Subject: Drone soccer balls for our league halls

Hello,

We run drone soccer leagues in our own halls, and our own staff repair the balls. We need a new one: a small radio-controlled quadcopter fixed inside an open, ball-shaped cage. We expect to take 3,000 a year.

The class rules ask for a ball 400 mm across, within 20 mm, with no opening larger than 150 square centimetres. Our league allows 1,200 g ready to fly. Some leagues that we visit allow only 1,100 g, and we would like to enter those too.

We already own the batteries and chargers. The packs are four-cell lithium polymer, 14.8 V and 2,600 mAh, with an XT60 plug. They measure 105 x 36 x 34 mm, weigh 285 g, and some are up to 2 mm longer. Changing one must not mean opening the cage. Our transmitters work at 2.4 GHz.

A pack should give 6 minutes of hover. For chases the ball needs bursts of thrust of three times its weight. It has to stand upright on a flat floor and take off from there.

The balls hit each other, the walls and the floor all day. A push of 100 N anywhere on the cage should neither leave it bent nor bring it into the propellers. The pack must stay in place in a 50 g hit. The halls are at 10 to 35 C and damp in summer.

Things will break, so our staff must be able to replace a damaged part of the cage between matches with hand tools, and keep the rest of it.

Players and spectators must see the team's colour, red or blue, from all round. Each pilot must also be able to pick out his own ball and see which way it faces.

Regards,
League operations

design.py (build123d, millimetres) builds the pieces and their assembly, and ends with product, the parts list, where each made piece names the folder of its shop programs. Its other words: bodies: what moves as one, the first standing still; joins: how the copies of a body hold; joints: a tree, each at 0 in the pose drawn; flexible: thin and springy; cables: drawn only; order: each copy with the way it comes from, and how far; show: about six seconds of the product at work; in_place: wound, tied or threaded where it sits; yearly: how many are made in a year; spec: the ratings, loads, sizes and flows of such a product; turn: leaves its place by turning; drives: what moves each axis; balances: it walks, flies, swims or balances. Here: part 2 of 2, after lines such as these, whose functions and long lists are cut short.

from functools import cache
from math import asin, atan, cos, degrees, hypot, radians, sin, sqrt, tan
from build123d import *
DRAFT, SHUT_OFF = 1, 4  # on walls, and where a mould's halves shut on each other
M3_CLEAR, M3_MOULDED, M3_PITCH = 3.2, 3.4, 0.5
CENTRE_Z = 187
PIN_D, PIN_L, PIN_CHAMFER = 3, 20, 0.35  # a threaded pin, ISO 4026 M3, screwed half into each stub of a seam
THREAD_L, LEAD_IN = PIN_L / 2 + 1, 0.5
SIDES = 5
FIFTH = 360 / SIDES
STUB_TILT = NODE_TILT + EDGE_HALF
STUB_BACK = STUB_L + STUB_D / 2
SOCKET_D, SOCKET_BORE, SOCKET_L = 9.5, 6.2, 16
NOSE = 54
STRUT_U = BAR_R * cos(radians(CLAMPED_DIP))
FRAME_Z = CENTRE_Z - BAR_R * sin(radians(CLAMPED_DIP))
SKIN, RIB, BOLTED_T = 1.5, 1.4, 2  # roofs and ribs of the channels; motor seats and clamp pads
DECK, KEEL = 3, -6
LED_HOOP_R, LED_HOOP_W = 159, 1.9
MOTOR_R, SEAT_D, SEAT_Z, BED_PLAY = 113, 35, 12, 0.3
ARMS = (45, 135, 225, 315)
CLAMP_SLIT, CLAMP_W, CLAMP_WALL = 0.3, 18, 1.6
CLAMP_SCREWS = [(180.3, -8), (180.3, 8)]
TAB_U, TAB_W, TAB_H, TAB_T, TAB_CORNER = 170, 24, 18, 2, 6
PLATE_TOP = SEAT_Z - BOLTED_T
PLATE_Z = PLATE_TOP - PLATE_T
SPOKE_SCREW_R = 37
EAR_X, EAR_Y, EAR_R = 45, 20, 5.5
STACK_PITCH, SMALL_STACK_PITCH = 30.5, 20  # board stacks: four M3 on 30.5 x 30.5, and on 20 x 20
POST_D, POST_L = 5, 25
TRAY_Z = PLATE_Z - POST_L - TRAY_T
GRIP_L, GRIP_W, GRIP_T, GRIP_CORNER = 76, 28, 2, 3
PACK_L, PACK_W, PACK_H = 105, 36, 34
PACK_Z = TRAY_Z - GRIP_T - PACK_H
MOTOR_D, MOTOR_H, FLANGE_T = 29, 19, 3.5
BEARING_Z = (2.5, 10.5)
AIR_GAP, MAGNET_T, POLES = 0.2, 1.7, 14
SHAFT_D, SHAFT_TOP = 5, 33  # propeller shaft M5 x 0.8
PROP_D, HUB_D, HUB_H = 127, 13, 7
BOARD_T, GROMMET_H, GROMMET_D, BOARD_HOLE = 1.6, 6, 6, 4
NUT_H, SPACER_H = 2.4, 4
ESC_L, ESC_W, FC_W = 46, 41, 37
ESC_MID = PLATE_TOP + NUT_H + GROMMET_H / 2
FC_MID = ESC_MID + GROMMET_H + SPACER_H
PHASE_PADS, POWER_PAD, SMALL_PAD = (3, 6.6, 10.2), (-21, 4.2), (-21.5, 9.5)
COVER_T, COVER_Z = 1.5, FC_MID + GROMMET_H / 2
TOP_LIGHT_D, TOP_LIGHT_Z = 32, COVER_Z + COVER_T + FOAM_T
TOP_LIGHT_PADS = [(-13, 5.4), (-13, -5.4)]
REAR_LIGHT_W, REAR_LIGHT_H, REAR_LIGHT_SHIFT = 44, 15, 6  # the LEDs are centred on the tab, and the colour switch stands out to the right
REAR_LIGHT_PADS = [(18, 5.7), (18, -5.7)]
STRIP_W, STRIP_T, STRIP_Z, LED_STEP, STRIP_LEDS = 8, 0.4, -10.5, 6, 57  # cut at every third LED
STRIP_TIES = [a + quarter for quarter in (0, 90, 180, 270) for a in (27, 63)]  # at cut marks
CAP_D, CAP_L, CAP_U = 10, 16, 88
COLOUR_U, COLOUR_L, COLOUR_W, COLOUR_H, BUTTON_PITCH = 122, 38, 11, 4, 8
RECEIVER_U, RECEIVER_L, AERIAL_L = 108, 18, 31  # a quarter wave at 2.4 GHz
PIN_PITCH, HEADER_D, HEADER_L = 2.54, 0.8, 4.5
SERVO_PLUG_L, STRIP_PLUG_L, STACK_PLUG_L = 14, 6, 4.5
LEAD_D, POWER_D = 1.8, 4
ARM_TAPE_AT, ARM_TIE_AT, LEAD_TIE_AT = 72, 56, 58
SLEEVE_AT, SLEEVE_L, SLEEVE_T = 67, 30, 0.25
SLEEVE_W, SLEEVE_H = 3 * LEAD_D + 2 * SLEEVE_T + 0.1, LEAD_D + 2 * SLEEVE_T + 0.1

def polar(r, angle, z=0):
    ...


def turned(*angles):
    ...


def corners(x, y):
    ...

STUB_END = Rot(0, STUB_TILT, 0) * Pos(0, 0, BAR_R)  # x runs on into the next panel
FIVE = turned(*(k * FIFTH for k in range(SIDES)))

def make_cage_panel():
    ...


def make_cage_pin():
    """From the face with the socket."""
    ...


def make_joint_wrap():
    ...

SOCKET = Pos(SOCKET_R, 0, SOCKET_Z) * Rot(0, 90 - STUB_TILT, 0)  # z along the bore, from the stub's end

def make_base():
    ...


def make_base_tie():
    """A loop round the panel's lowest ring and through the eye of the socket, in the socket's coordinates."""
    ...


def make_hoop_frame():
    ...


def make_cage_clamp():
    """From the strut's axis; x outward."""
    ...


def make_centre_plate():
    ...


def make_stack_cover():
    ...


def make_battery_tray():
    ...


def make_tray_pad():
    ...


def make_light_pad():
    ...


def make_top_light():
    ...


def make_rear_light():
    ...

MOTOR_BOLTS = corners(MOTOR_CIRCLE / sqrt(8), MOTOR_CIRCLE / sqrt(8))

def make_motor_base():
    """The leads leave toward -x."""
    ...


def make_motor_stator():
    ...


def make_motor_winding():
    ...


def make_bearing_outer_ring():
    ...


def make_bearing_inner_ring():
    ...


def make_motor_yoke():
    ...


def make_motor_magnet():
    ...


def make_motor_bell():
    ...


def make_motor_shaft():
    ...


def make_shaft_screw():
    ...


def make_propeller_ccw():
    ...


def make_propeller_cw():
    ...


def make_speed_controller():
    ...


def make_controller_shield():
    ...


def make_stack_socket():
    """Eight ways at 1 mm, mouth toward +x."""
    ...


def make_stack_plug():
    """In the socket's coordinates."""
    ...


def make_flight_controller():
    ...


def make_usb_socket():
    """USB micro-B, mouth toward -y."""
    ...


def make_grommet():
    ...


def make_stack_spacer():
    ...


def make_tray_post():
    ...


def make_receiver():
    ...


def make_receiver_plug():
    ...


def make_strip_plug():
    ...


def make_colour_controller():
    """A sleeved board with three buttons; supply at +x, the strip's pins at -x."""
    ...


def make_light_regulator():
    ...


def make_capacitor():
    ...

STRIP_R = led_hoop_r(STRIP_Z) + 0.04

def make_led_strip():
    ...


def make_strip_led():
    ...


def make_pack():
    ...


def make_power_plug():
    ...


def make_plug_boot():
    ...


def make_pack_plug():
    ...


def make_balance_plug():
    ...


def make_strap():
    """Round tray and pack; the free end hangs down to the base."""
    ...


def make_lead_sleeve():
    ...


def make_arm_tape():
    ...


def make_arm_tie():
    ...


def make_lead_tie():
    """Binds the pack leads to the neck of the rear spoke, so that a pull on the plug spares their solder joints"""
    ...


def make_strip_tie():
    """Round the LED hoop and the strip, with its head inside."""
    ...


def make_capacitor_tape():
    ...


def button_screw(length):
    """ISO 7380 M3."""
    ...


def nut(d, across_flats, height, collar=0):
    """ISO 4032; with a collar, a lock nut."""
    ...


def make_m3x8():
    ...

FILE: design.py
def make_m3x10():
    return button_screw(10)


def make_m3x30():
    return button_screw(30)


def make_m3_nut():
    return nut(3, 5.5, NUT_H)


def make_m3_lock_nut():
    return nut(3, 5.5, NUT_H, 1.6)


def make_propeller_nut():
    return nut(5, 8, 4.7, 1.5)


# ---------------------------------------------------------------- places

FLIP = Rot(180, 0, 0)
ALONG_X = Rot(0, 90, 0)
BALL = Pos(0, 0, CENTRE_Z) * Rot(0, 0, NOSE)
FLOOR = Rot(0, 0, NOSE)
DRONE = Pos(0, 0, FRAME_Z) * Rot(0, 0, NOSE)
HALF_STEP = Rot(0, 0, FIFTH / 2)
LOWER = [BALL * turn * Rot(0, 180 - 2 * STUB_TILT, 0) for turn in FIVE]
UPPER = [BALL * turn * HALF_STEP * Rot(0, 2 * STUB_TILT, 0) * HALF_STEP for turn in FIVE]
PANELS = [*LOWER, *UPPER, BALL * HALF_STEP]
STUBS = [(k, panel * turn * STUB_END) for k, panel in enumerate(PANELS) for turn in FIVE]
SEAMS = sorted(((j, i, other) for i, one in STUBS for j, other in STUBS if i < j and (one.position - other.position).length < 1), key=lambda seam: seam[:2])
SOCKETS = [FLOOR * turn * SOCKET for turn in FIVE]
CLAMPS = [DRONE * turn * Pos(STRUT_U, 0, 0) for turn in FIVE]
CLAMP_BOLTS = [DRONE * turn * Pos(u, v, 0) for turn in FIVE for u, v in CLAMP_SCREWS]
SPOKE_BOLTS = [DRONE * turn * Pos(SPOKE_SCREW_R, 0, 0) for turn in turned(0, 90, 180, 270)]
ARM_LINES = [DRONE * turn for turn in turned(*ARMS)]
MOTORS = [line * Pos(MOTOR_R, 0, SEAT_Z) for line in ARM_LINES]
ROTORS = ("front left", "rear left", "rear right", "front right")
SPINS = (-1, 1, -1, 1)
PROPS = [Pos(motor.position) * Pos(0, 0, MOTOR_H) * Rot(0, 0, blade_at) for motor, blade_at in zip(MOTORS, (180, 180, 12, 15))]
STACK = [DRONE * Pos(x, y, 0) for x, y in corners(STACK_PITCH / 2, STACK_PITCH / 2)]
POSTS = [DRONE * Pos(x, y, 0) for x, y in corners(EAR_X, EAR_Y)]
ESC, FC = DRONE * Pos(0, 0, ESC_MID), DRONE * Pos(0, 0, FC_MID)
ESC_SOCKET, FC_SOCKET = Pos(ESC_L / 2 - 2.2, 0, -BOARD_T / 2) * FLIP, Pos(FC_W / 2 - 2.2, 0, BOARD_T / 2)
TAB_FACE = TAB_U + TAB_T / 2
REAR_LIGHT = DRONE * Plane((-TAB_FACE, -REAR_LIGHT_SHIFT, DECK + REAR_LIGHT_H / 2), x_dir=(0, -1, 0), z_dir=(-1, 0, 0)).location
REGULATOR_U = TAB_U - TAB_T / 2 - 5
RECEIVER = DRONE * Pos(RECEIVER_U, 0, DECK - SKIN) * FLIP
COLOUR = DRONE * Pos(-COLOUR_U, 0, DECK)
STRIP = DRONE * Rot(0, 0, 180 - STRIP_LEDS * LED_STEP / 2)
PLUG = Pos(-61, -90, 109) * Rot(0, -15, 0) * Rot(0, 0, 80)
BALANCE = DRONE * Pos(-PACK_L / 2 - 22, -8, PACK_Z + 20)

if __name__ == "__main__":
    cage_panel, cage_pin, joint_wrap, base_tie, cage_clamp = make_cage_panel(), make_cage_pin(), make_joint_wrap(), make_base_tie(), make_cage_clamp()
    motor_base, stator, winding, yoke, magnet = make_motor_base(), make_motor_stator(), make_motor_winding(), make_motor_yoke(), make_motor_magnet()
    bell, shaft, shaft_screw, outer_ring, inner_ring = make_motor_bell(), make_motor_shaft(), make_shaft_screw(), make_bearing_outer_ring(), make_bearing_inner_ring()
    m3x8, m3x10, m3x30, m3_nut, lock_nut, propeller_nut = make_m3x8(), make_m3x10(), make_m3x30(), make_m3_nut(), make_m3_lock_nut(), make_propeller_nut()
    grommet, spacer, post, socket, led = make_grommet(), make_stack_spacer(), make_tray_post(), make_stack_socket(), make_strip_led()
    sleeve, arm_tape, arm_tie, strip_tie, stack_plug = make_lead_sleeve(), make_arm_tape(), make_arm_tie(), make_strip_tie(), make_stack_plug()
    assembly = Compound(children=[
        DRONE * make_hoop_frame(),  # Hoop frame-1
        DRONE * Pos(0, 0, PLATE_Z) * make_centre_plate(),  # Centre plate-1
        *[at * Pos(0, 0, PLATE_TOP) * m3x10 for at in SPOKE_BOLTS],  # Spoke screw
        *[at * Pos(0, 0, PLATE_Z - SKIN) * FLIP * lock_nut for at in SPOKE_BOLTS],  # Spoke nut
        FLOOR * make_base(),  # Base-1
        *[at * cage_panel for at in PANELS],  # Cage panel
        *[at * Rot(0, -90, 0) * Pos(0, 0, PIN_L / 2) * cage_pin for _, _, at in SEAMS],  # Cage pin
        *[at * ALONG_X * joint_wrap for _, _, at in SEAMS],  # Joint wrap
        *[at * base_tie for at in SOCKETS],  # Base tie
        *[at * cage_clamp for at in CLAMPS],  # Cage clamp
        *[at * Pos(0, 0, DECK) * m3x10 for at in CLAMP_BOLTS],  # Clamp screw
        *[at * Pos(0, 0, -CLAMP_SLIT - BOLTED_T) * FLIP * lock_nut for at in CLAMP_BOLTS],  # Clamp nut
        *[at * motor_base for at in MOTORS],  # Motor base
        *[at * stator for at in MOTORS],  # Motor stator
        *[at * winding for at in MOTORS],  # Motor winding
        *[at * Pos(0, 0, z) * outer_ring for at in MOTORS for z in BEARING_Z],  # Bearing outer ring
        *[at * Pos(0, 0, z) * inner_ring for at in MOTORS for z in BEARING_Z],  # Bearing inner ring
        *[at * shaft for at in MOTORS],  # Motor shaft
        *[at * shaft_screw for at in MOTORS],  # Shaft screw
        *[at * bell for at in MOTORS],  # Motor bell
        *[at * yoke for at in MOTORS],  # Motor yoke
        *[at * Rot(0, 0, k * 360 / POLES) * magnet for at in MOTORS for k in range(POLES)],  # Motor magnet
        *[at * Pos(x, y, PLATE_Z - SEAT_Z) * FLIP * m3x8 for at in MOTORS for x, y in MOTOR_BOLTS],  # Motor screw
        *[at * make_propeller_cw() for at in PROPS[0::2]],  # Propeller CW
        *[at * make_propeller_ccw() for at in PROPS[1::2]],  # Propeller CCW
        *[at * Pos(0, 0, HUB_H) * propeller_nut for at in PROPS],  # Propeller nut
        *[at * Pos(SLEEVE_AT, 0, PLATE_TOP) * sleeve for at in ARM_LINES],  # Lead sleeve
        *[at * Pos(ARM_TAPE_AT, 0, PLATE_Z) * arm_tape for at in ARM_LINES],  # Arm tape
        *[at * Pos(ARM_TIE_AT, 0, PLATE_Z) * arm_tie for at in ARM_LINES],  # Arm tie
        *[at * Pos(0, 0, PLATE_Z) * FLIP * m3x30 for at in STACK],  # Stack screw
        *[at * Pos(0, 0, PLATE_TOP) * m3_nut for at in STACK],  # Stack nut
        *[at * Pos(0, 0, z) * grommet for z in (ESC_MID, FC_MID) for at in STACK],  # Grommet
        ESC * make_speed_controller(),  # Speed controller-1
        ESC * make_controller_shield(),  # Controller shield-1
        ESC * ESC_SOCKET * socket,  # Controller socket-1
        *[at * Pos(0, 0, ESC_MID + GROMMET_H / 2) * spacer for at in STACK],  # Stack spacer
        FC * make_flight_controller(),  # Flight controller-1
        FC * FC_SOCKET * socket,  # Flight socket-1
        *[at * stack_plug for at in (ESC * ESC_SOCKET, FC * FC_SOCKET)],  # Stack plug
        FC * Pos(0, 2 - FC_W / 2, BOARD_T / 2) * make_usb_socket(),  # USB socket-1
        DRONE * Pos(0, 0, COVER_Z) * make_stack_cover(),  # Stack cover-1
        *[at * Pos(0, 0, COVER_Z + COVER_T) * lock_nut for at in STACK],  # Cover nut
        DRONE * Pos(0, 0, COVER_Z + COVER_T) * make_light_pad(),  # Light pad-1
        DRONE * Pos(0, 0, TOP_LIGHT_Z) * make_top_light(),  # Top light-1
        REAR_LIGHT * make_rear_light(),  # Rear light-1
        DRONE * Pos(-REGULATOR_U, 0, DECK) * make_light_regulator(),  # Light regulator-1
        COLOUR * make_colour_controller(),  # Colour controller-1
        COLOUR * Pos(-COLOUR_L / 2, 0, 0.3) * make_strip_plug(),  # Strip plug-1
        RECEIVER * make_receiver(),  # Receiver-1
        RECEIVER * Pos(-RECEIVER_L / 2, 0, 0.2) * make_receiver_plug(),  # Receiver plug-1
        DRONE * Pos(-CAP_U, 0, DECK + CAP_D / 2) * ALONG_X * make_capacitor(),  # Capacitor-1
        DRONE * Pos(-CAP_U, 0, 0) * make_capacitor_tape(),  # Capacitor tape-1
        DRONE * Pos(-LEAD_TIE_AT, 0, 0) * make_lead_tie(),  # Lead tie-1
        STRIP * make_led_strip(),  # LED strip-1
        *[STRIP * Rot(0, 0, (k + 0.5) * LED_STEP) * Pos(STRIP_R + STRIP_T, 0, STRIP_Z) * Rot(0, 90 + DRAFT, 0) * led for k in range(STRIP_LEDS)],  # Strip LED
        *[DRONE * turn * strip_tie for turn in turned(*STRIP_TIES)],  # Strip tie
        *[at * Pos(0, 0, PLATE_Z - POST_L) * post for at in POSTS],  # Tray post
        *[at * Pos(0, 0, PLATE_TOP) * m3x8 for at in POSTS],  # Post screw
        DRONE * Pos(0, 0, TRAY_Z) * make_battery_tray(),  # Battery tray-1
        *[at * Pos(0, 0, TRAY_Z) * FLIP * m3x8 for at in POSTS],  # Tray screw
        DRONE * Pos(0, 0, TRAY_Z - GRIP_T) * make_tray_pad(),  # Tray pad-1
        DRONE * Pos(0, 0, PACK_Z) * make_pack(),  # Pack-1
        DRONE * make_strap(),  # Strap-1
        PLUG * make_power_plug(),  # Power plug-1
        PLUG * make_plug_boot(),  # Plug boot-1
        PLUG * make_pack_plug(),  # Pack plug-1
        BALANCE * make_balance_plug(),  # Balance plug-1
    ])


# ---------------------------------------------------------------- product

def copies(piece, count, first=1):
    return [f"{piece}-{k}" for k in range(first, first + count)]


def point(place, x=0, y=0, z=0):
    return [round(v, 2) for v in (place * Pos(x, y, z)).position]


def heading(place, x=0, y=0, z=0):
    return [round(v, 5) for v in ((place * Pos(x, y, z)).position - place.position).normalized()]


def cable(d, colour, place, *points, into=None):
    """A lead through points in the coordinates of place; at each it follows the circle through its neighbours."""
    spots = [(place * Pos(*p)).position for p in points]
    steps = [b - a for a, b in zip(spots, spots[1:])]
    ways = [steps[0], *[a / a.dot(a) + b / b.dot(b) for a, b in zip(steps, steps[1:])], Vector(into) if into else steps[-1]]
    return {"d": d, "finish": f"{colour} rubber", "through": [["ball", [round(v, 2) for v in p], [round(v, 3) for v in w.normalized()]] for p, w in zip(spots, ways)]}


def at_plug(x, z):
    return tuple((DRONE.inverse() * PLUG * Pos(x, 0, z)).position)


def motor_leads():
    leads, pad_z, lie_z = [], ESC_MID + BOARD_T / 2 + 0.3 + LEAD_D / 2, PLATE_TOP + SLEEVE_H / 2
    for i, j in corners(1, 1):
        for pad, lane in zip(PHASE_PADS, (1, 0, -1)):
            on_arm = [(MOTOR_R - MOTOR_D / 2 + 1, SEAT_Z + FLANGE_T / 2), (MOTOR_R - 23, SEAT_Z + 1.2), *[(SLEEVE_AT + u * SLEEVE_L / 2, lie_z) for u in (1.1, 0.9, -0.9, -1.1)]]
            run = [((u - lane * LEAD_D) / sqrt(2), (u + lane * LEAD_D) / sqrt(2), z) for u, z in on_arm]
            run += [(22 - 2 * lane, 29 + 1.5 * lane, lie_z + 2), (pad + 4, 24 + 1.5 * lane, pad_z - 0.3), (pad, ESC_W / 2 - 2, pad_z)]
            leads.append(cable(LEAD_D, "black", DRONE, *[(i * x, j * y, z) for x, y, z in run]))
    return leads


MAIN_RUN = {"red": [(-76, -5, -8), (-98, 0, -16), (-105, 1, -24)], "black": [(-77, -10, -9), (-96, -5, -13), (-110, -2, -24)]}
PACK_RUN = {"red": [(-58, 5, -52), (-65, 5, -63), (-77, 1, -78), (-89, -4, -80), (-97, -7, -75)],
            "black": [(-58, 1, -50), (-68, -1, -63), (-79, -5, -78), (-90, -8, -82), (-104, -11, -75)]}


def power_leads():
    x, y, z = POWER_PAD[0], POWER_PAD[1], ESC_MID + BOARD_T / 2 + 0.3
    supply_end, light_z, leads = COLOUR_L / 2 - COLOUR_U, DECK + REAR_LIGHT_H / 2, []
    for side, colour in ((1, "red"), (-1, "black")):
        beside = side * (COLOUR_W / 2 + 0.7)
        over_plate = [(x, side * y, z + 2), (-33, side * 3.3 - 1.5, z + 0.8), (-47, side * 2.2 - 6.5, 13.4), (-LEAD_TIE_AT, side * 2 - 7.7, 5)]
        leads += [
            cable(POWER_D, colour, DRONE, *over_plate, *MAIN_RUN[colour], at_plug(side * 3, 8), into=heading(PLUG, z=-1)),
            cable(POWER_D, colour, DRONE, (-PACK_L / 2, 4 + side * 2.2, PACK_Z + 9), *PACK_RUN[colour], at_plug(side * 3.6, -22), into=heading(PLUG, z=1)),
            cable(1.4, colour, DRONE, (x - 1.5, side * (y + 2.2), z + 0.7), (-29, side * 7, z - 1.5), (-38, 0.5 + side * 3, 12.8), (-48, 0.8 + side * 0.8, 10.9), (-LEAD_TIE_AT, side * 0.75, PLATE_Z + 0.8),
                  (-68, side * 1.2, 8), (CAP_L / 2 - CAP_U, side * 2.5, DECK + CAP_D / 2)),
            cable(1.1, colour, DRONE, (SMALL_PAD[0] - 0.5, side * SMALL_PAD[1], z + 0.5), (-28, side * 9, z - 1.5), (-38, side * 5.5, 11.6), (-48, 0.8 + side * 2, 10.7), (-LEAD_TIE_AT, side * 2, PLATE_Z + 0.7),
                  (-68, side * 2.8, 7.2), (-77, side * 5, DECK + 1), (-CAP_U, side * 5.5, DECK + 0.7), (-COLOUR_U - 8, beside, DECK + 0.7), (-COLOUR_U - 13, beside, DECK + 0.8), (-147, beside, DECK + 5),
                  (5 - REGULATOR_U, side * 2, DECK + 8)),
            cable(1.1, colour, DRONE, (5 - REGULATOR_U, side * 6, DECK + 11), (-147, beside + side, DECK + 7), (-COLOUR_U - 12, beside, DECK + 2), (-COLOUR_U + 8, beside + side * 0.5, DECK + 2),
                  (supply_end + 1.5, beside + side, DECK + 2), (supply_end + 4.8, side * 4, DECK + 2), (supply_end, side * 0.8, DECK + 2), into=heading(DRONE, -1)),
            cable(1.1, colour, DRONE, (SMALL_PAD[0] + 0.5, side * SMALL_PAD[1], z + 0.5), (-25, side * 8, z + 8), (-24, side * 6, TOP_LIGHT_Z + 3), (-18, side * 5.2, TOP_LIGHT_Z + 5.5),
                  (TOP_LIGHT_PADS[0][0], side * TOP_LIGHT_PADS[0][1], TOP_LIGHT_Z + BOARD_T)),
            cable(1.1, colour, DRONE, (1 - REGULATOR_U, -13, light_z + side * 3), (2 - REGULATOR_U, -20, light_z + side * 4.5),
                  *[(x - TAB_FACE, -REAR_LIGHT_SHIFT - REAR_LIGHT_PADS[0][0], light_z + side * REAR_LIGHT_PADS[0][1]) for x in (2, -BOARD_T)], into=heading(DRONE, -1)),
        ]
    return leads


def signal_leads():
    top, low, back = FC_MID + BOARD_T / 2 + 1.45, ESC_MID - BOARD_T / 2 - 1.45, STACK_PLUG_L - 2.7
    colours = ("red", "black", "white", "white", "white", "white", "blue", "orange")
    leads = [cable(0.9, colour, DRONE, (FC_W / 2 + back, k - 3.5, top), (26, k - 3.5, top - 0.7), (32, k - 3.5, 20), (29, k - 3.5, low + 0.8), (ESC_L / 2 + back, k - 3.5, low)) for k, colour in enumerate(colours)]
    leads += [cable(0.9, colour, DRONE, (4 + 2 * k, FC_W / 2 - 1.5, FC_MID + 1.35), (13 + k, 23 - k, FC_MID + 1), (28, 20 - k, 20), (46, 13 - k, 13), (59, 10 - k, 6), (66, 8 - k, -3), (72, 3.5 - 1.5 * k, -6), (79, 2.2 - 2 * k, -3.5),
                    (RECEIVER_U - RECEIVER_L / 2 - SERVO_PLUG_L, PIN_PITCH * (1 - k), 0))
              for k, colour in enumerate(("black", "red", "white"))]
    leads += [cable(1.1, colour, DRONE, (-PACK_L / 2, -12 + 1.5 * k, PACK_Z + 23), (-PACK_L / 2 - 9, -12.5 + 2 * k, PACK_Z + 21.5), (-PACK_L / 2 - 18.3, -13 + 2.5 * k, PACK_Z + 20)) for k, colour in enumerate(("red", *["black"] * 4))]
    for k, colour in enumerate(("blue", "red", "green", "black")):
        y, cut_mark, feed = PIN_PITCH * (k - 1.5), 180 + 1.5 * LED_STEP, STRIP_R + STRIP_T + 0.5
        lane = cut_mark + 0.4 * (1.5 - k)
        leads += [cable(0.9, colour, DRONE, (-COLOUR_U - COLOUR_L / 2 - STRIP_PLUG_L, y, DECK + 1.6), (-150.5 - 0.8 * k, y - 2.5, DECK + 1.6), (-151.5 - k, -14, DECK + 2.5), tuple(polar(LED_HOOP_R - 3, lane, DECK + 3)),
                        tuple(polar(feed + 1.5, lane, DECK)), tuple(polar(feed + 1.2, lane, KEEL + 1)), tuple(polar(feed, cut_mark, STRIP_Z + 2 * (k - 1.5))))]
    return leads


def motor_parts(k):
    """The fixed and the turning copies of one motor."""
    fixed = [f"Motor base-{k + 1}", f"Motor stator-{k + 1}", f"Motor winding-{k + 1}", *copies("Bearing outer ring", 2, 2 * k + 1)]
    turning = [f"Motor bell-{k + 1}", f"Motor yoke-{k + 1}", f"Motor shaft-{k + 1}", f"Shaft screw-{k + 1}", *copies("Bearing inner ring", 2, 2 * k + 1), *copies("Motor magnet", POLES, POLES * k + 1)]
    return fixed, turning


def put(names, way, travel):
    return {"put": names, "from": way, "travel": travel}


def cage_order():
    """One lower panel on the frame, the base on that panel, the other lower panels along their sockets, then the rest toward the ball's centre.
    Each panel's stubs butt on those that wait; only then are the pins screwed across the seams, through its own rings, and the seams taped."""
    steps = []
    for k, panel in enumerate(PANELS):
        seams = [(n, at) for n, (later, _, at) in enumerate(SEAMS, 1) if later == k]
        steps += [put([f"Cage panel-{k + 1}"], heading(SOCKETS[k] if k < SIDES else panel, z=1), 60)]
        steps += [put([f"Cage pin-{n}"], heading(at, -1), STUB_BACK + PIN_L / 2 + 2) for n, at in seams]  # to the driver's depth stop, with thread locker for plastics
        steps += [{"put": [f"Joint wrap-{n}"], "in_place": "wound"} for n, _ in seams]
        if k < SIDES:
            steps += [put([f"Cage clamp-{k + 1}"], UP, 8), put(copies("Clamp screw", 2, 2 * k + 1), UP, 12), put(copies("Clamp nut", 2, 2 * k + 1), DOWN, 8)]
            steps += [put(["Base-1"], heading(SOCKETS[0], z=-1), SOCKET_L + 10)] if k == 0 else []
            steps += [{"put": [f"Base tie-{k + 1}"], "in_place": "tied"}]
    return steps


UP, DOWN = [0, 0, 1], [0, 0, -1]
PROPELLERS = ["Propeller CW-1", "Propeller CCW-1", "Propeller CW-2", "Propeller CCW-2"]
MOTOR = "brushless outrunner motor 2306, 2400 rpm/V, 14.8 V, 45 A peak"
SPEED_CONTROLLER = "four-channel speed controller board, 50 A a channel, 25 V, current shunt, 30.5 mm stack"
FLIGHT_CONTROLLER = "flight controller board, 32-bit, gyro and accelerometer, 5 V 2 A converter, current limiter, 30.5 mm stack"
LED_STRIP = "RGB LED strip 5050, 60 a metre, 12 V 14 W, common anode, 8 mm, self-adhesive"
LEAD = "XT60 plug, male, 60 A, with boot"
TAPE = {"bought": "glass-fibre tape", "material": "PET", "flexible": True}
TIE = {"bought": "cable tie 2.5 x 100", "material": "PA6", "finish": "black plastic", "flexible": True}
CARBON = {"material": "G10 laminate", "finish": "#1b1b1d plastic"}
FILLED = {"material": "PA6-GF30", "finish": "black plastic"}
WHITE = {"material": "PA6", "finish": "white plastic"}
FULL_SPEED = 30000 * 6  # 30,000 rpm on a full pack
FULL_THRUST, KNOCK, PACK_SURGE = 14, 100, 140  # newtons: of a rotor, on a panel, and of the pack in a 50 g hit

product = {
    "name": "Drone soccer ball, 400 mm class",
    "yearly": 3000,
    "pieces": {
        "Hoop frame": {"folder": "hoop_frame", **FILLED},
        "Cage clamp": {"folder": "cage_clamp", **FILLED},
        "Cage panel": {"folder": "cage_panel", **FILLED, "finish": "white plastic",  # a knock would push moist plain PA6 into a rotor
                       "threads": [{"male": False, "d": PIN_D, "pitch": M3_PITCH, "from": point(turn * STUB_END), "to": point(turn * STUB_END, -THREAD_L)} for turn in FIVE]},
        "Base": {"folder": "base", **WHITE},
        "Centre plate": {"folder": "centre_plate", **CARBON},
        "Stack cover": {"folder": "stack_cover", **CARBON},
        "Battery tray": {"folder": "battery_tray", **FILLED},
        "Tray pad": {"folder": "tray_pad", "material": "rubber", "finish": "black rubber"},
        "Light pad": {"folder": "light_pad", "material": "foam", "finish": "grey foam"},
        "Top light": {"folder": "top_light", "material": "FR4", "finish": "black plastic"},
        "Rear light": {"folder": "rear_light", "material": "FR4", "finish": "black plastic"},
        "Cage pin": {"bought": f"ISO4026 M{PIN_D}x{PIN_L}", "finish": "blackened steel"},
        "Lead sleeve": {"bought": "heat-shrink sleeve 5 mm", "material": "HDPE", "finish": "black plastic", "flexible": True},
        "Joint wrap": {**TAPE, "finish": "#eee6d2 plastic"},
        "Arm tape": {**TAPE, "finish": "#d9d9d4 plastic"},
        "Capacitor tape": {**TAPE, "finish": "#d9d9d4 plastic"},
        "Base tie": TIE,
        "Arm tie": TIE,
        "Lead tie": TIE,
        "Strip tie": TIE,
        "Motor base": {"bought": MOTOR, "material": "aluminium 7075-T6", "finish": "black paint", "grams": 5,
                       "threads": [{"male": False, "d": 3, "pitch": 0.5, "from": [x, y, 0], "to": [x, y, FLANGE_T]} for x, y in MOTOR_BOLTS]},
        "Motor stator": {"bought": MOTOR, "material": "electrical steel M270-35A", "finish": "blackened steel", "grams": 7},
        "Motor winding": {"bought": MOTOR, "material": "copper", "finish": "copper", "grams": 5},
        "Bearing outer ring": {"bought": MOTOR, "material": "bearing steel 100Cr6", "finish": "steel", "grams": 0.7},
        "Bearing inner ring": {"bought": MOTOR, "material": "bearing steel 100Cr6", "finish": "steel", "grams": 0.3},
        "Motor shaft": {"bought": MOTOR, "material": "stainless steel 420", "finish": "blackened steel", "grams": 3,
                        "threads": [{"male": True, "d": SHAFT_D, "pitch": 0.8, "from": [0, 0, SHAFT_TOP], "to": [0, 0, MOTOR_H + 3]}]},
        "Shaft screw": {"bought": MOTOR, "material": "stainless steel 304", "finish": "steel", "grams": 0.4},
        "Motor bell": {"bought": MOTOR, "material": "aluminium 7075-T6", "finish": "black paint", "grams": 2.5},
        "Motor yoke": {"bought": MOTOR, "material": "mild steel S235", "finish": "blackened steel", "grams": 6},
        "Motor magnet": {"bought": MOTOR, "material": "neodymium", "finish": "nickel", "grams": 0.4},
        "Propeller CW": {"bought": "propeller 5 x 4.3, three blades, clockwise", "material": "PC", "finish": "#1668c8 plastic", "grams": 4},
        "Propeller CCW": {"bought": "propeller 5 x 4.3, three blades, anticlockwise", "material": "PC", "finish": "#1668c8 plastic", "grams": 4},
        "Propeller nut": {"bought": "ISO7040 M5", "finish": "blackened steel"},
        "Speed controller": {"bought": SPEED_CONTROLLER, "material": "FR4", "finish": "black plastic", "grams": 14},
        "Controller shield": {"bought": SPEED_CONTROLLER, "material": "aluminium 5052-H32", "finish": "aluminium", "grams": 1.5},
        "Controller socket": {"bought": SPEED_CONTROLLER, "material": "PA6", "finish": "white plastic", "grams": 0.2},
        "Flight controller": {"bought": FLIGHT_CONTROLLER, "material": "FR4", "finish": "black plastic", "grams": 8},
        "Flight socket": {"bought": FLIGHT_CONTROLLER, "material": "PA6", "finish": "white plastic", "grams": 0.2},
        "USB socket": {"bought": FLIGHT_CONTROLLER, "material": "brass C260", "finish": "brass", "grams": 0.3},
        "Grommet": {"bought": "silicone grommet M3 for a 4 mm hole", "material": "silicone", "finish": "#55b4e6 rubber"},
        "Stack spacer": {"bought": "spacer sleeve M3 x 4", "material": "aluminium 6061-T6", "finish": "#9a6fc0 paint"},
        "Receiver": {"bought": "2.4 GHz serial receiver 5 V 0.5 W", "material": "FR4", "finish": "black plastic", "grams": 2},
        "Stack plug": {"bought": "JST SH plug, eight ways", "material": "PA6", "finish": "white plastic", "grams": 0.1},
        "Receiver plug": {"bought": "servo plug, three ways at 2.54 mm", "material": "PA6", "finish": "black plastic", "grams": 0.5},

        "Strip plug": {"bought": "RGB strip plug, four ways at 2.54 mm", "material": "PA6", "finish": "black plastic", "grams": 0.4},
        "Colour controller": {"bought": "in-line RGB strip controller module, three buttons, keeps its colour, 12 V 3 x 2 A", "material": "FR4", "finish": "white plastic", "grams": 3},
        "Light regulator": {"bought": "step-down regulator module 12 V 2 A, short-circuit proof", "material": "FR4", "finish": "black plastic", "grams": 6},
        "Capacitor": {"bought": "electrolytic capacitor 470 uF 35 V, low resistance, 10 x 16", "material": "aluminium 1050-H14", "finish": "black plastic", "grams": 2},
        "LED strip": {"bought": LED_STRIP, "material": "PET", "finish": "black plastic", "inside": "#16a5b8 plastic", "flexible": True, "grams": 9},
        "Strip LED": {"bought": LED_STRIP, "material": "PA6", "finish": "white plastic", "grams": 0.12},
        "Pack": {"bought": "lithium-polymer flight battery 4S 14.8 V 2600 mAh 75C", "material": "lithium polymer", "finish": "#2a2c2e plastic", "grams": 285},
        "Pack plug": {"bought": "XT60 plug, female, 60 A", "material": "PA6", "finish": "#f2b01e plastic", "grams": 3.5},
        "Balance plug": {"bought": "JST XH plug, five ways", "material": "PA6", "finish": "white plastic", "grams": 0.5},
        "Power plug": {"bought": LEAD, "material": "PA6", "finish": "#f2b01e plastic", "grams": 3.5},
        "Plug boot": {"bought": LEAD, "material": "PA6", "finish": "black plastic", "grams": 0.8},
        "Strap": {"bought": "hook-and-loop battery strap 20 x 300 with buckle", "material": "fabric", "finish": "black fabric", "grams": 6},
        "Tray post": {"bought": "round standoff M3 x 25, tapped through", "material": "aluminium 6061-T6", "finish": "black paint",
                      "threads": [{"male": False, "d": 3, "pitch": 0.5, "from": [0, 0, 0], "to": [0, 0, POST_L]}]},
        **{name: {"bought": "ISO7380 M3x8"} for name in ("Motor screw", "Post screw", "Tray screw")},
        "Spoke screw": {"bought": "ISO7380 M3x10"},
        "Clamp screw": {"bought": "ISO7380 M3x10", "finish": "blackened steel"},
        "Stack screw": {"bought": "ISO7380 M3x30"},
        "Stack nut": {"bought": "ISO4032 M3"},
        **{name: {"bought": "ISO10511 M3", "finish": "blackened steel"} for name in ("Spoke nut", "Clamp nut")},
        "Cover nut": {"bought": "ISO10511 M3"},
    },
    "bodies": {"ball": ["Hoop frame-1"], **{f"{name} rotor": [*motor_parts(k)[1], PROPELLERS[k], f"Propeller nut-{k + 1}"] for k, name in enumerate(ROTORS)}},
    "joins": [  # each glue is the adhesive of a tape, which peels off for repair
        *[[f"Joint wrap-{n}", f"Cage panel-{k + 1}", "glue"] for n, seam in enumerate(SEAMS, 1) for k in seam[:2]],
        *[[f"Base tie-{k}", "Base-1", "tie"] for k in range(1, SIDES + 1)],
        *[[f"Base tie-{k}", f"Cage panel-{k}", "linked"] for k in range(1, SIDES + 1)],
        *[[name, "Centre plate-1", "glue"] for name in copies("Arm tape", 4)],
        *[[name, "Centre plate-1", "tie"] for name in copies("Arm tie", 4)],
        *[[f"Arm tie-{k}", f"Lead sleeve-{k}", "tie"] for k in range(1, 5)],
        *[[name, "Hoop frame-1", "tie"] for name in copies("Strip tie", len(STRIP_TIES))],
        *[[name, "LED strip-1", "solder"] for name in copies("Strip LED", STRIP_LEDS)],
        ["USB socket-1", "Flight controller-1", "solder"], ["Lead tie-1", "Hoop frame-1", "tie"],
        ["Capacitor tape-1", "Capacitor-1", "glue"], ["Capacitor tape-1", "Hoop frame-1", "glue"],
        ["Light pad-1", "Stack cover-1", "glue"], ["Top light-1", "Light pad-1", "glue"], ["Tray pad-1", "Battery tray-1", "glue"],
        *[[name, "Hoop frame-1", "glue"] for name in ("Rear light-1", "Light regulator-1", "Colour controller-1", "Receiver-1", "LED strip-1")],
        ["Strap-1", "Pack-1", "tie"], ["Strap-1", "Battery tray-1", "tie"],  # a hook-and-loop strap, drawn tight through its buckle
        ["Pack plug-1", "Power plug-1", "press"], ["Stack plug-1", "Controller socket-1", "press"], ["Stack plug-2", "Flight socket-1", "press"],  # sprung contacts, parted by hand
        ["Receiver plug-1", "Receiver-1", "press"], ["Strip plug-1", "Colour controller-1", "press"],
    ],
    "joints": [{"name": name, "type": "hinge", "on": "ball", "moves": f"{name} rotor", "at": point(at), "axis": UP} for name, at in zip(ROTORS, MOTORS)],
    # 4 mN m an ampere: 20 A steady, 45 A peak
    "drives": [{"joint": name, "by": [f"Motor base-{k}", f"Motor shaft-{k}"], "rated": 0.08, "peak": 0.18, "speed": FULL_SPEED, "brake": False} for k, name in enumerate(ROTORS, 1)],
    "balances": True,  # it flies
    # Pack rail, 14.8 V (16.8 V full), 20 A in hover: pack, XT60 pair, 12 AWG leads, the speed controller's rear pads, capacitor across them.
    #   The flight controller reads the speed controller's shunt and holds the sum of the motors to the plug's 60 A (23 N of thrust),
    #   but for bursts of 120 A (37 N) of 3 s in any 30, which warm the plug by about 25 K.
    #   Four motors, 45 A peak each within that sum: one 50 A channel and three 20 AWG leads each; no brakes, no encoders.
    #   Top light, 0.04 A, and light regulator, 1.2 A: two leads each from the small rear pads.
    #   Flight controller: the eight-way lead, plugged at both ends (supply, ground, four throttle signals, current, telemetry); the gyro is on its board.
    # 12 V rail, 2 A, from the light regulator: rear light 0.05 A and colour controller 1.15 A, two leads each.
    #   LED strip: four leads (12 V, red, green, blue) on a plug at the colour controller; its buttons set the team's colour, red or blue at 0.4 A.
    # 5 V rail, 2 A, from the flight controller: receiver 0.1 A, three leads and a plug.
    # Stop: the transmitter's switch or a lost link disarms all four channels; the XT60 pair isolates.
    # A flight pack has no protection board: the flight controller watches its voltage, and the charger its cells through the balance plug.
    "cables": [*motor_leads(), *power_leads(), *signal_leads()],
    "order": [
        {"put": ["Hoop frame-1"]},
        {**put(["Centre plate-1"], UP, 30), "turn": {"at": [0, 0, 0], "axis": UP, "angle": -22}},
        put(copies("Stack screw", 4), DOWN, 32), put(copies("Stack nut", 4), UP, 30),  # with thread locker
        put(copies("Spoke screw", 4), UP, 12), put(copies("Spoke nut", 4), DOWN, 8),
        *[put(sum(motor_parts(k), []), UP, 20) for k in range(4)],
        put(copies("Motor screw", 16), DOWN, 10),  # with thread locker
        {"group": "speed controller", "steps": [{"put": ["Speed controller-1", "Controller shield-1", "Controller socket-1"]}, put(copies("Grommet", 4), UP, 8)]},
        put(["@speed controller"], UP, 30), put(copies("Stack spacer", 4), UP, 22),
        {"group": "flight controller", "steps": [{"put": ["Flight controller-1", "Flight socket-1", "USB socket-1"]}, put(copies("Grommet", 4, 5), UP, 8)]},
        put(["@flight controller"], UP, 20), put(["Stack cover-1"], UP, 12), put(copies("Cover nut", 4), UP, 10),
        put(copies("Stack plug", 2), heading(DRONE, 1), 6), put(copies("Lead sleeve", 4), UP, 5),  # the sleeves come on the motors' leads
        {"put": copies("Arm tape", 4), "in_place": "wound"}, {"put": copies("Arm tie", 4), "in_place": "tied"},
        put(["Light pad-1"], UP, 10), put(["Top light-1"], UP, 10),
        put(["Rear light-1"], heading(DRONE, -1), 20), put(["Light regulator-1"], UP, 20), put(["Receiver-1"], DOWN, 10), put(["Receiver plug-1"], heading(DRONE, -1), 6),
        put(["Colour controller-1"], UP, 10),
        put(["Capacitor-1"], UP, 15), {"put": ["Capacitor tape-1"], "in_place": "wound"},
        put(["LED strip-1", *copies("Strip LED", STRIP_LEDS)], DOWN, 12),  # it is unrolled onto the hoop
        {"put": copies("Strip tie", len(STRIP_TIES)), "in_place": "tied"}, put(["Strip plug-1"], heading(DRONE, -1), 6),
        put(["Power plug-1", "Plug boot-1"], DOWN, 20), {"put": ["Lead tie-1"], "in_place": "tied"},  # the plug hangs on its leads
        put(copies("Post screw", 4), UP, 10), put(copies("Tray post", 4), DOWN, 10),  # with thread locker, as are the tray screws
        put(["Battery tray-1"], DOWN, 10), put(copies("Tray screw", 4), DOWN, 10), put(["Tray pad-1"], DOWN, 10),
        put(PROPELLERS, UP, 16), put(copies("Propeller nut", 4), UP, 10),
        *cage_order(),
        put(["Pack-1"], DOWN, 130), {"put": ["Strap-1"], "in_place": "wound"},
        put(["Pack plug-1"], heading(PLUG, z=-1), 12), put(["Balance plug-1"], DOWN, 12),
    ],
    "show": [
        {"light": True, "seconds": 0.5},
        {"move": {name: 360 * spin for name, spin in zip(ROTORS, SPINS)}, "seconds": 1.5},
        {"move": {name: 4680 * spin for name, spin in zip(ROTORS, SPINS)}, "seconds": 4, "steady": True},
    ],
    "spec": {"size": [400, 400, 381], "grams": 1160, "volts": 14.8, "watts": 300, "run_hours": 0.1,
             "loads": [{"on": f"Cage panel-{len(PANELS)}", "newtons": KNOCK, "way": DOWN}, {"on": "Pack-1", "newtons": PACK_SURGE, "way": heading(DRONE, 1)},
                       *[{"on": name, "newtons": FULL_THRUST, "way": UP} for name in copies("Motor base", 4)]]},
}
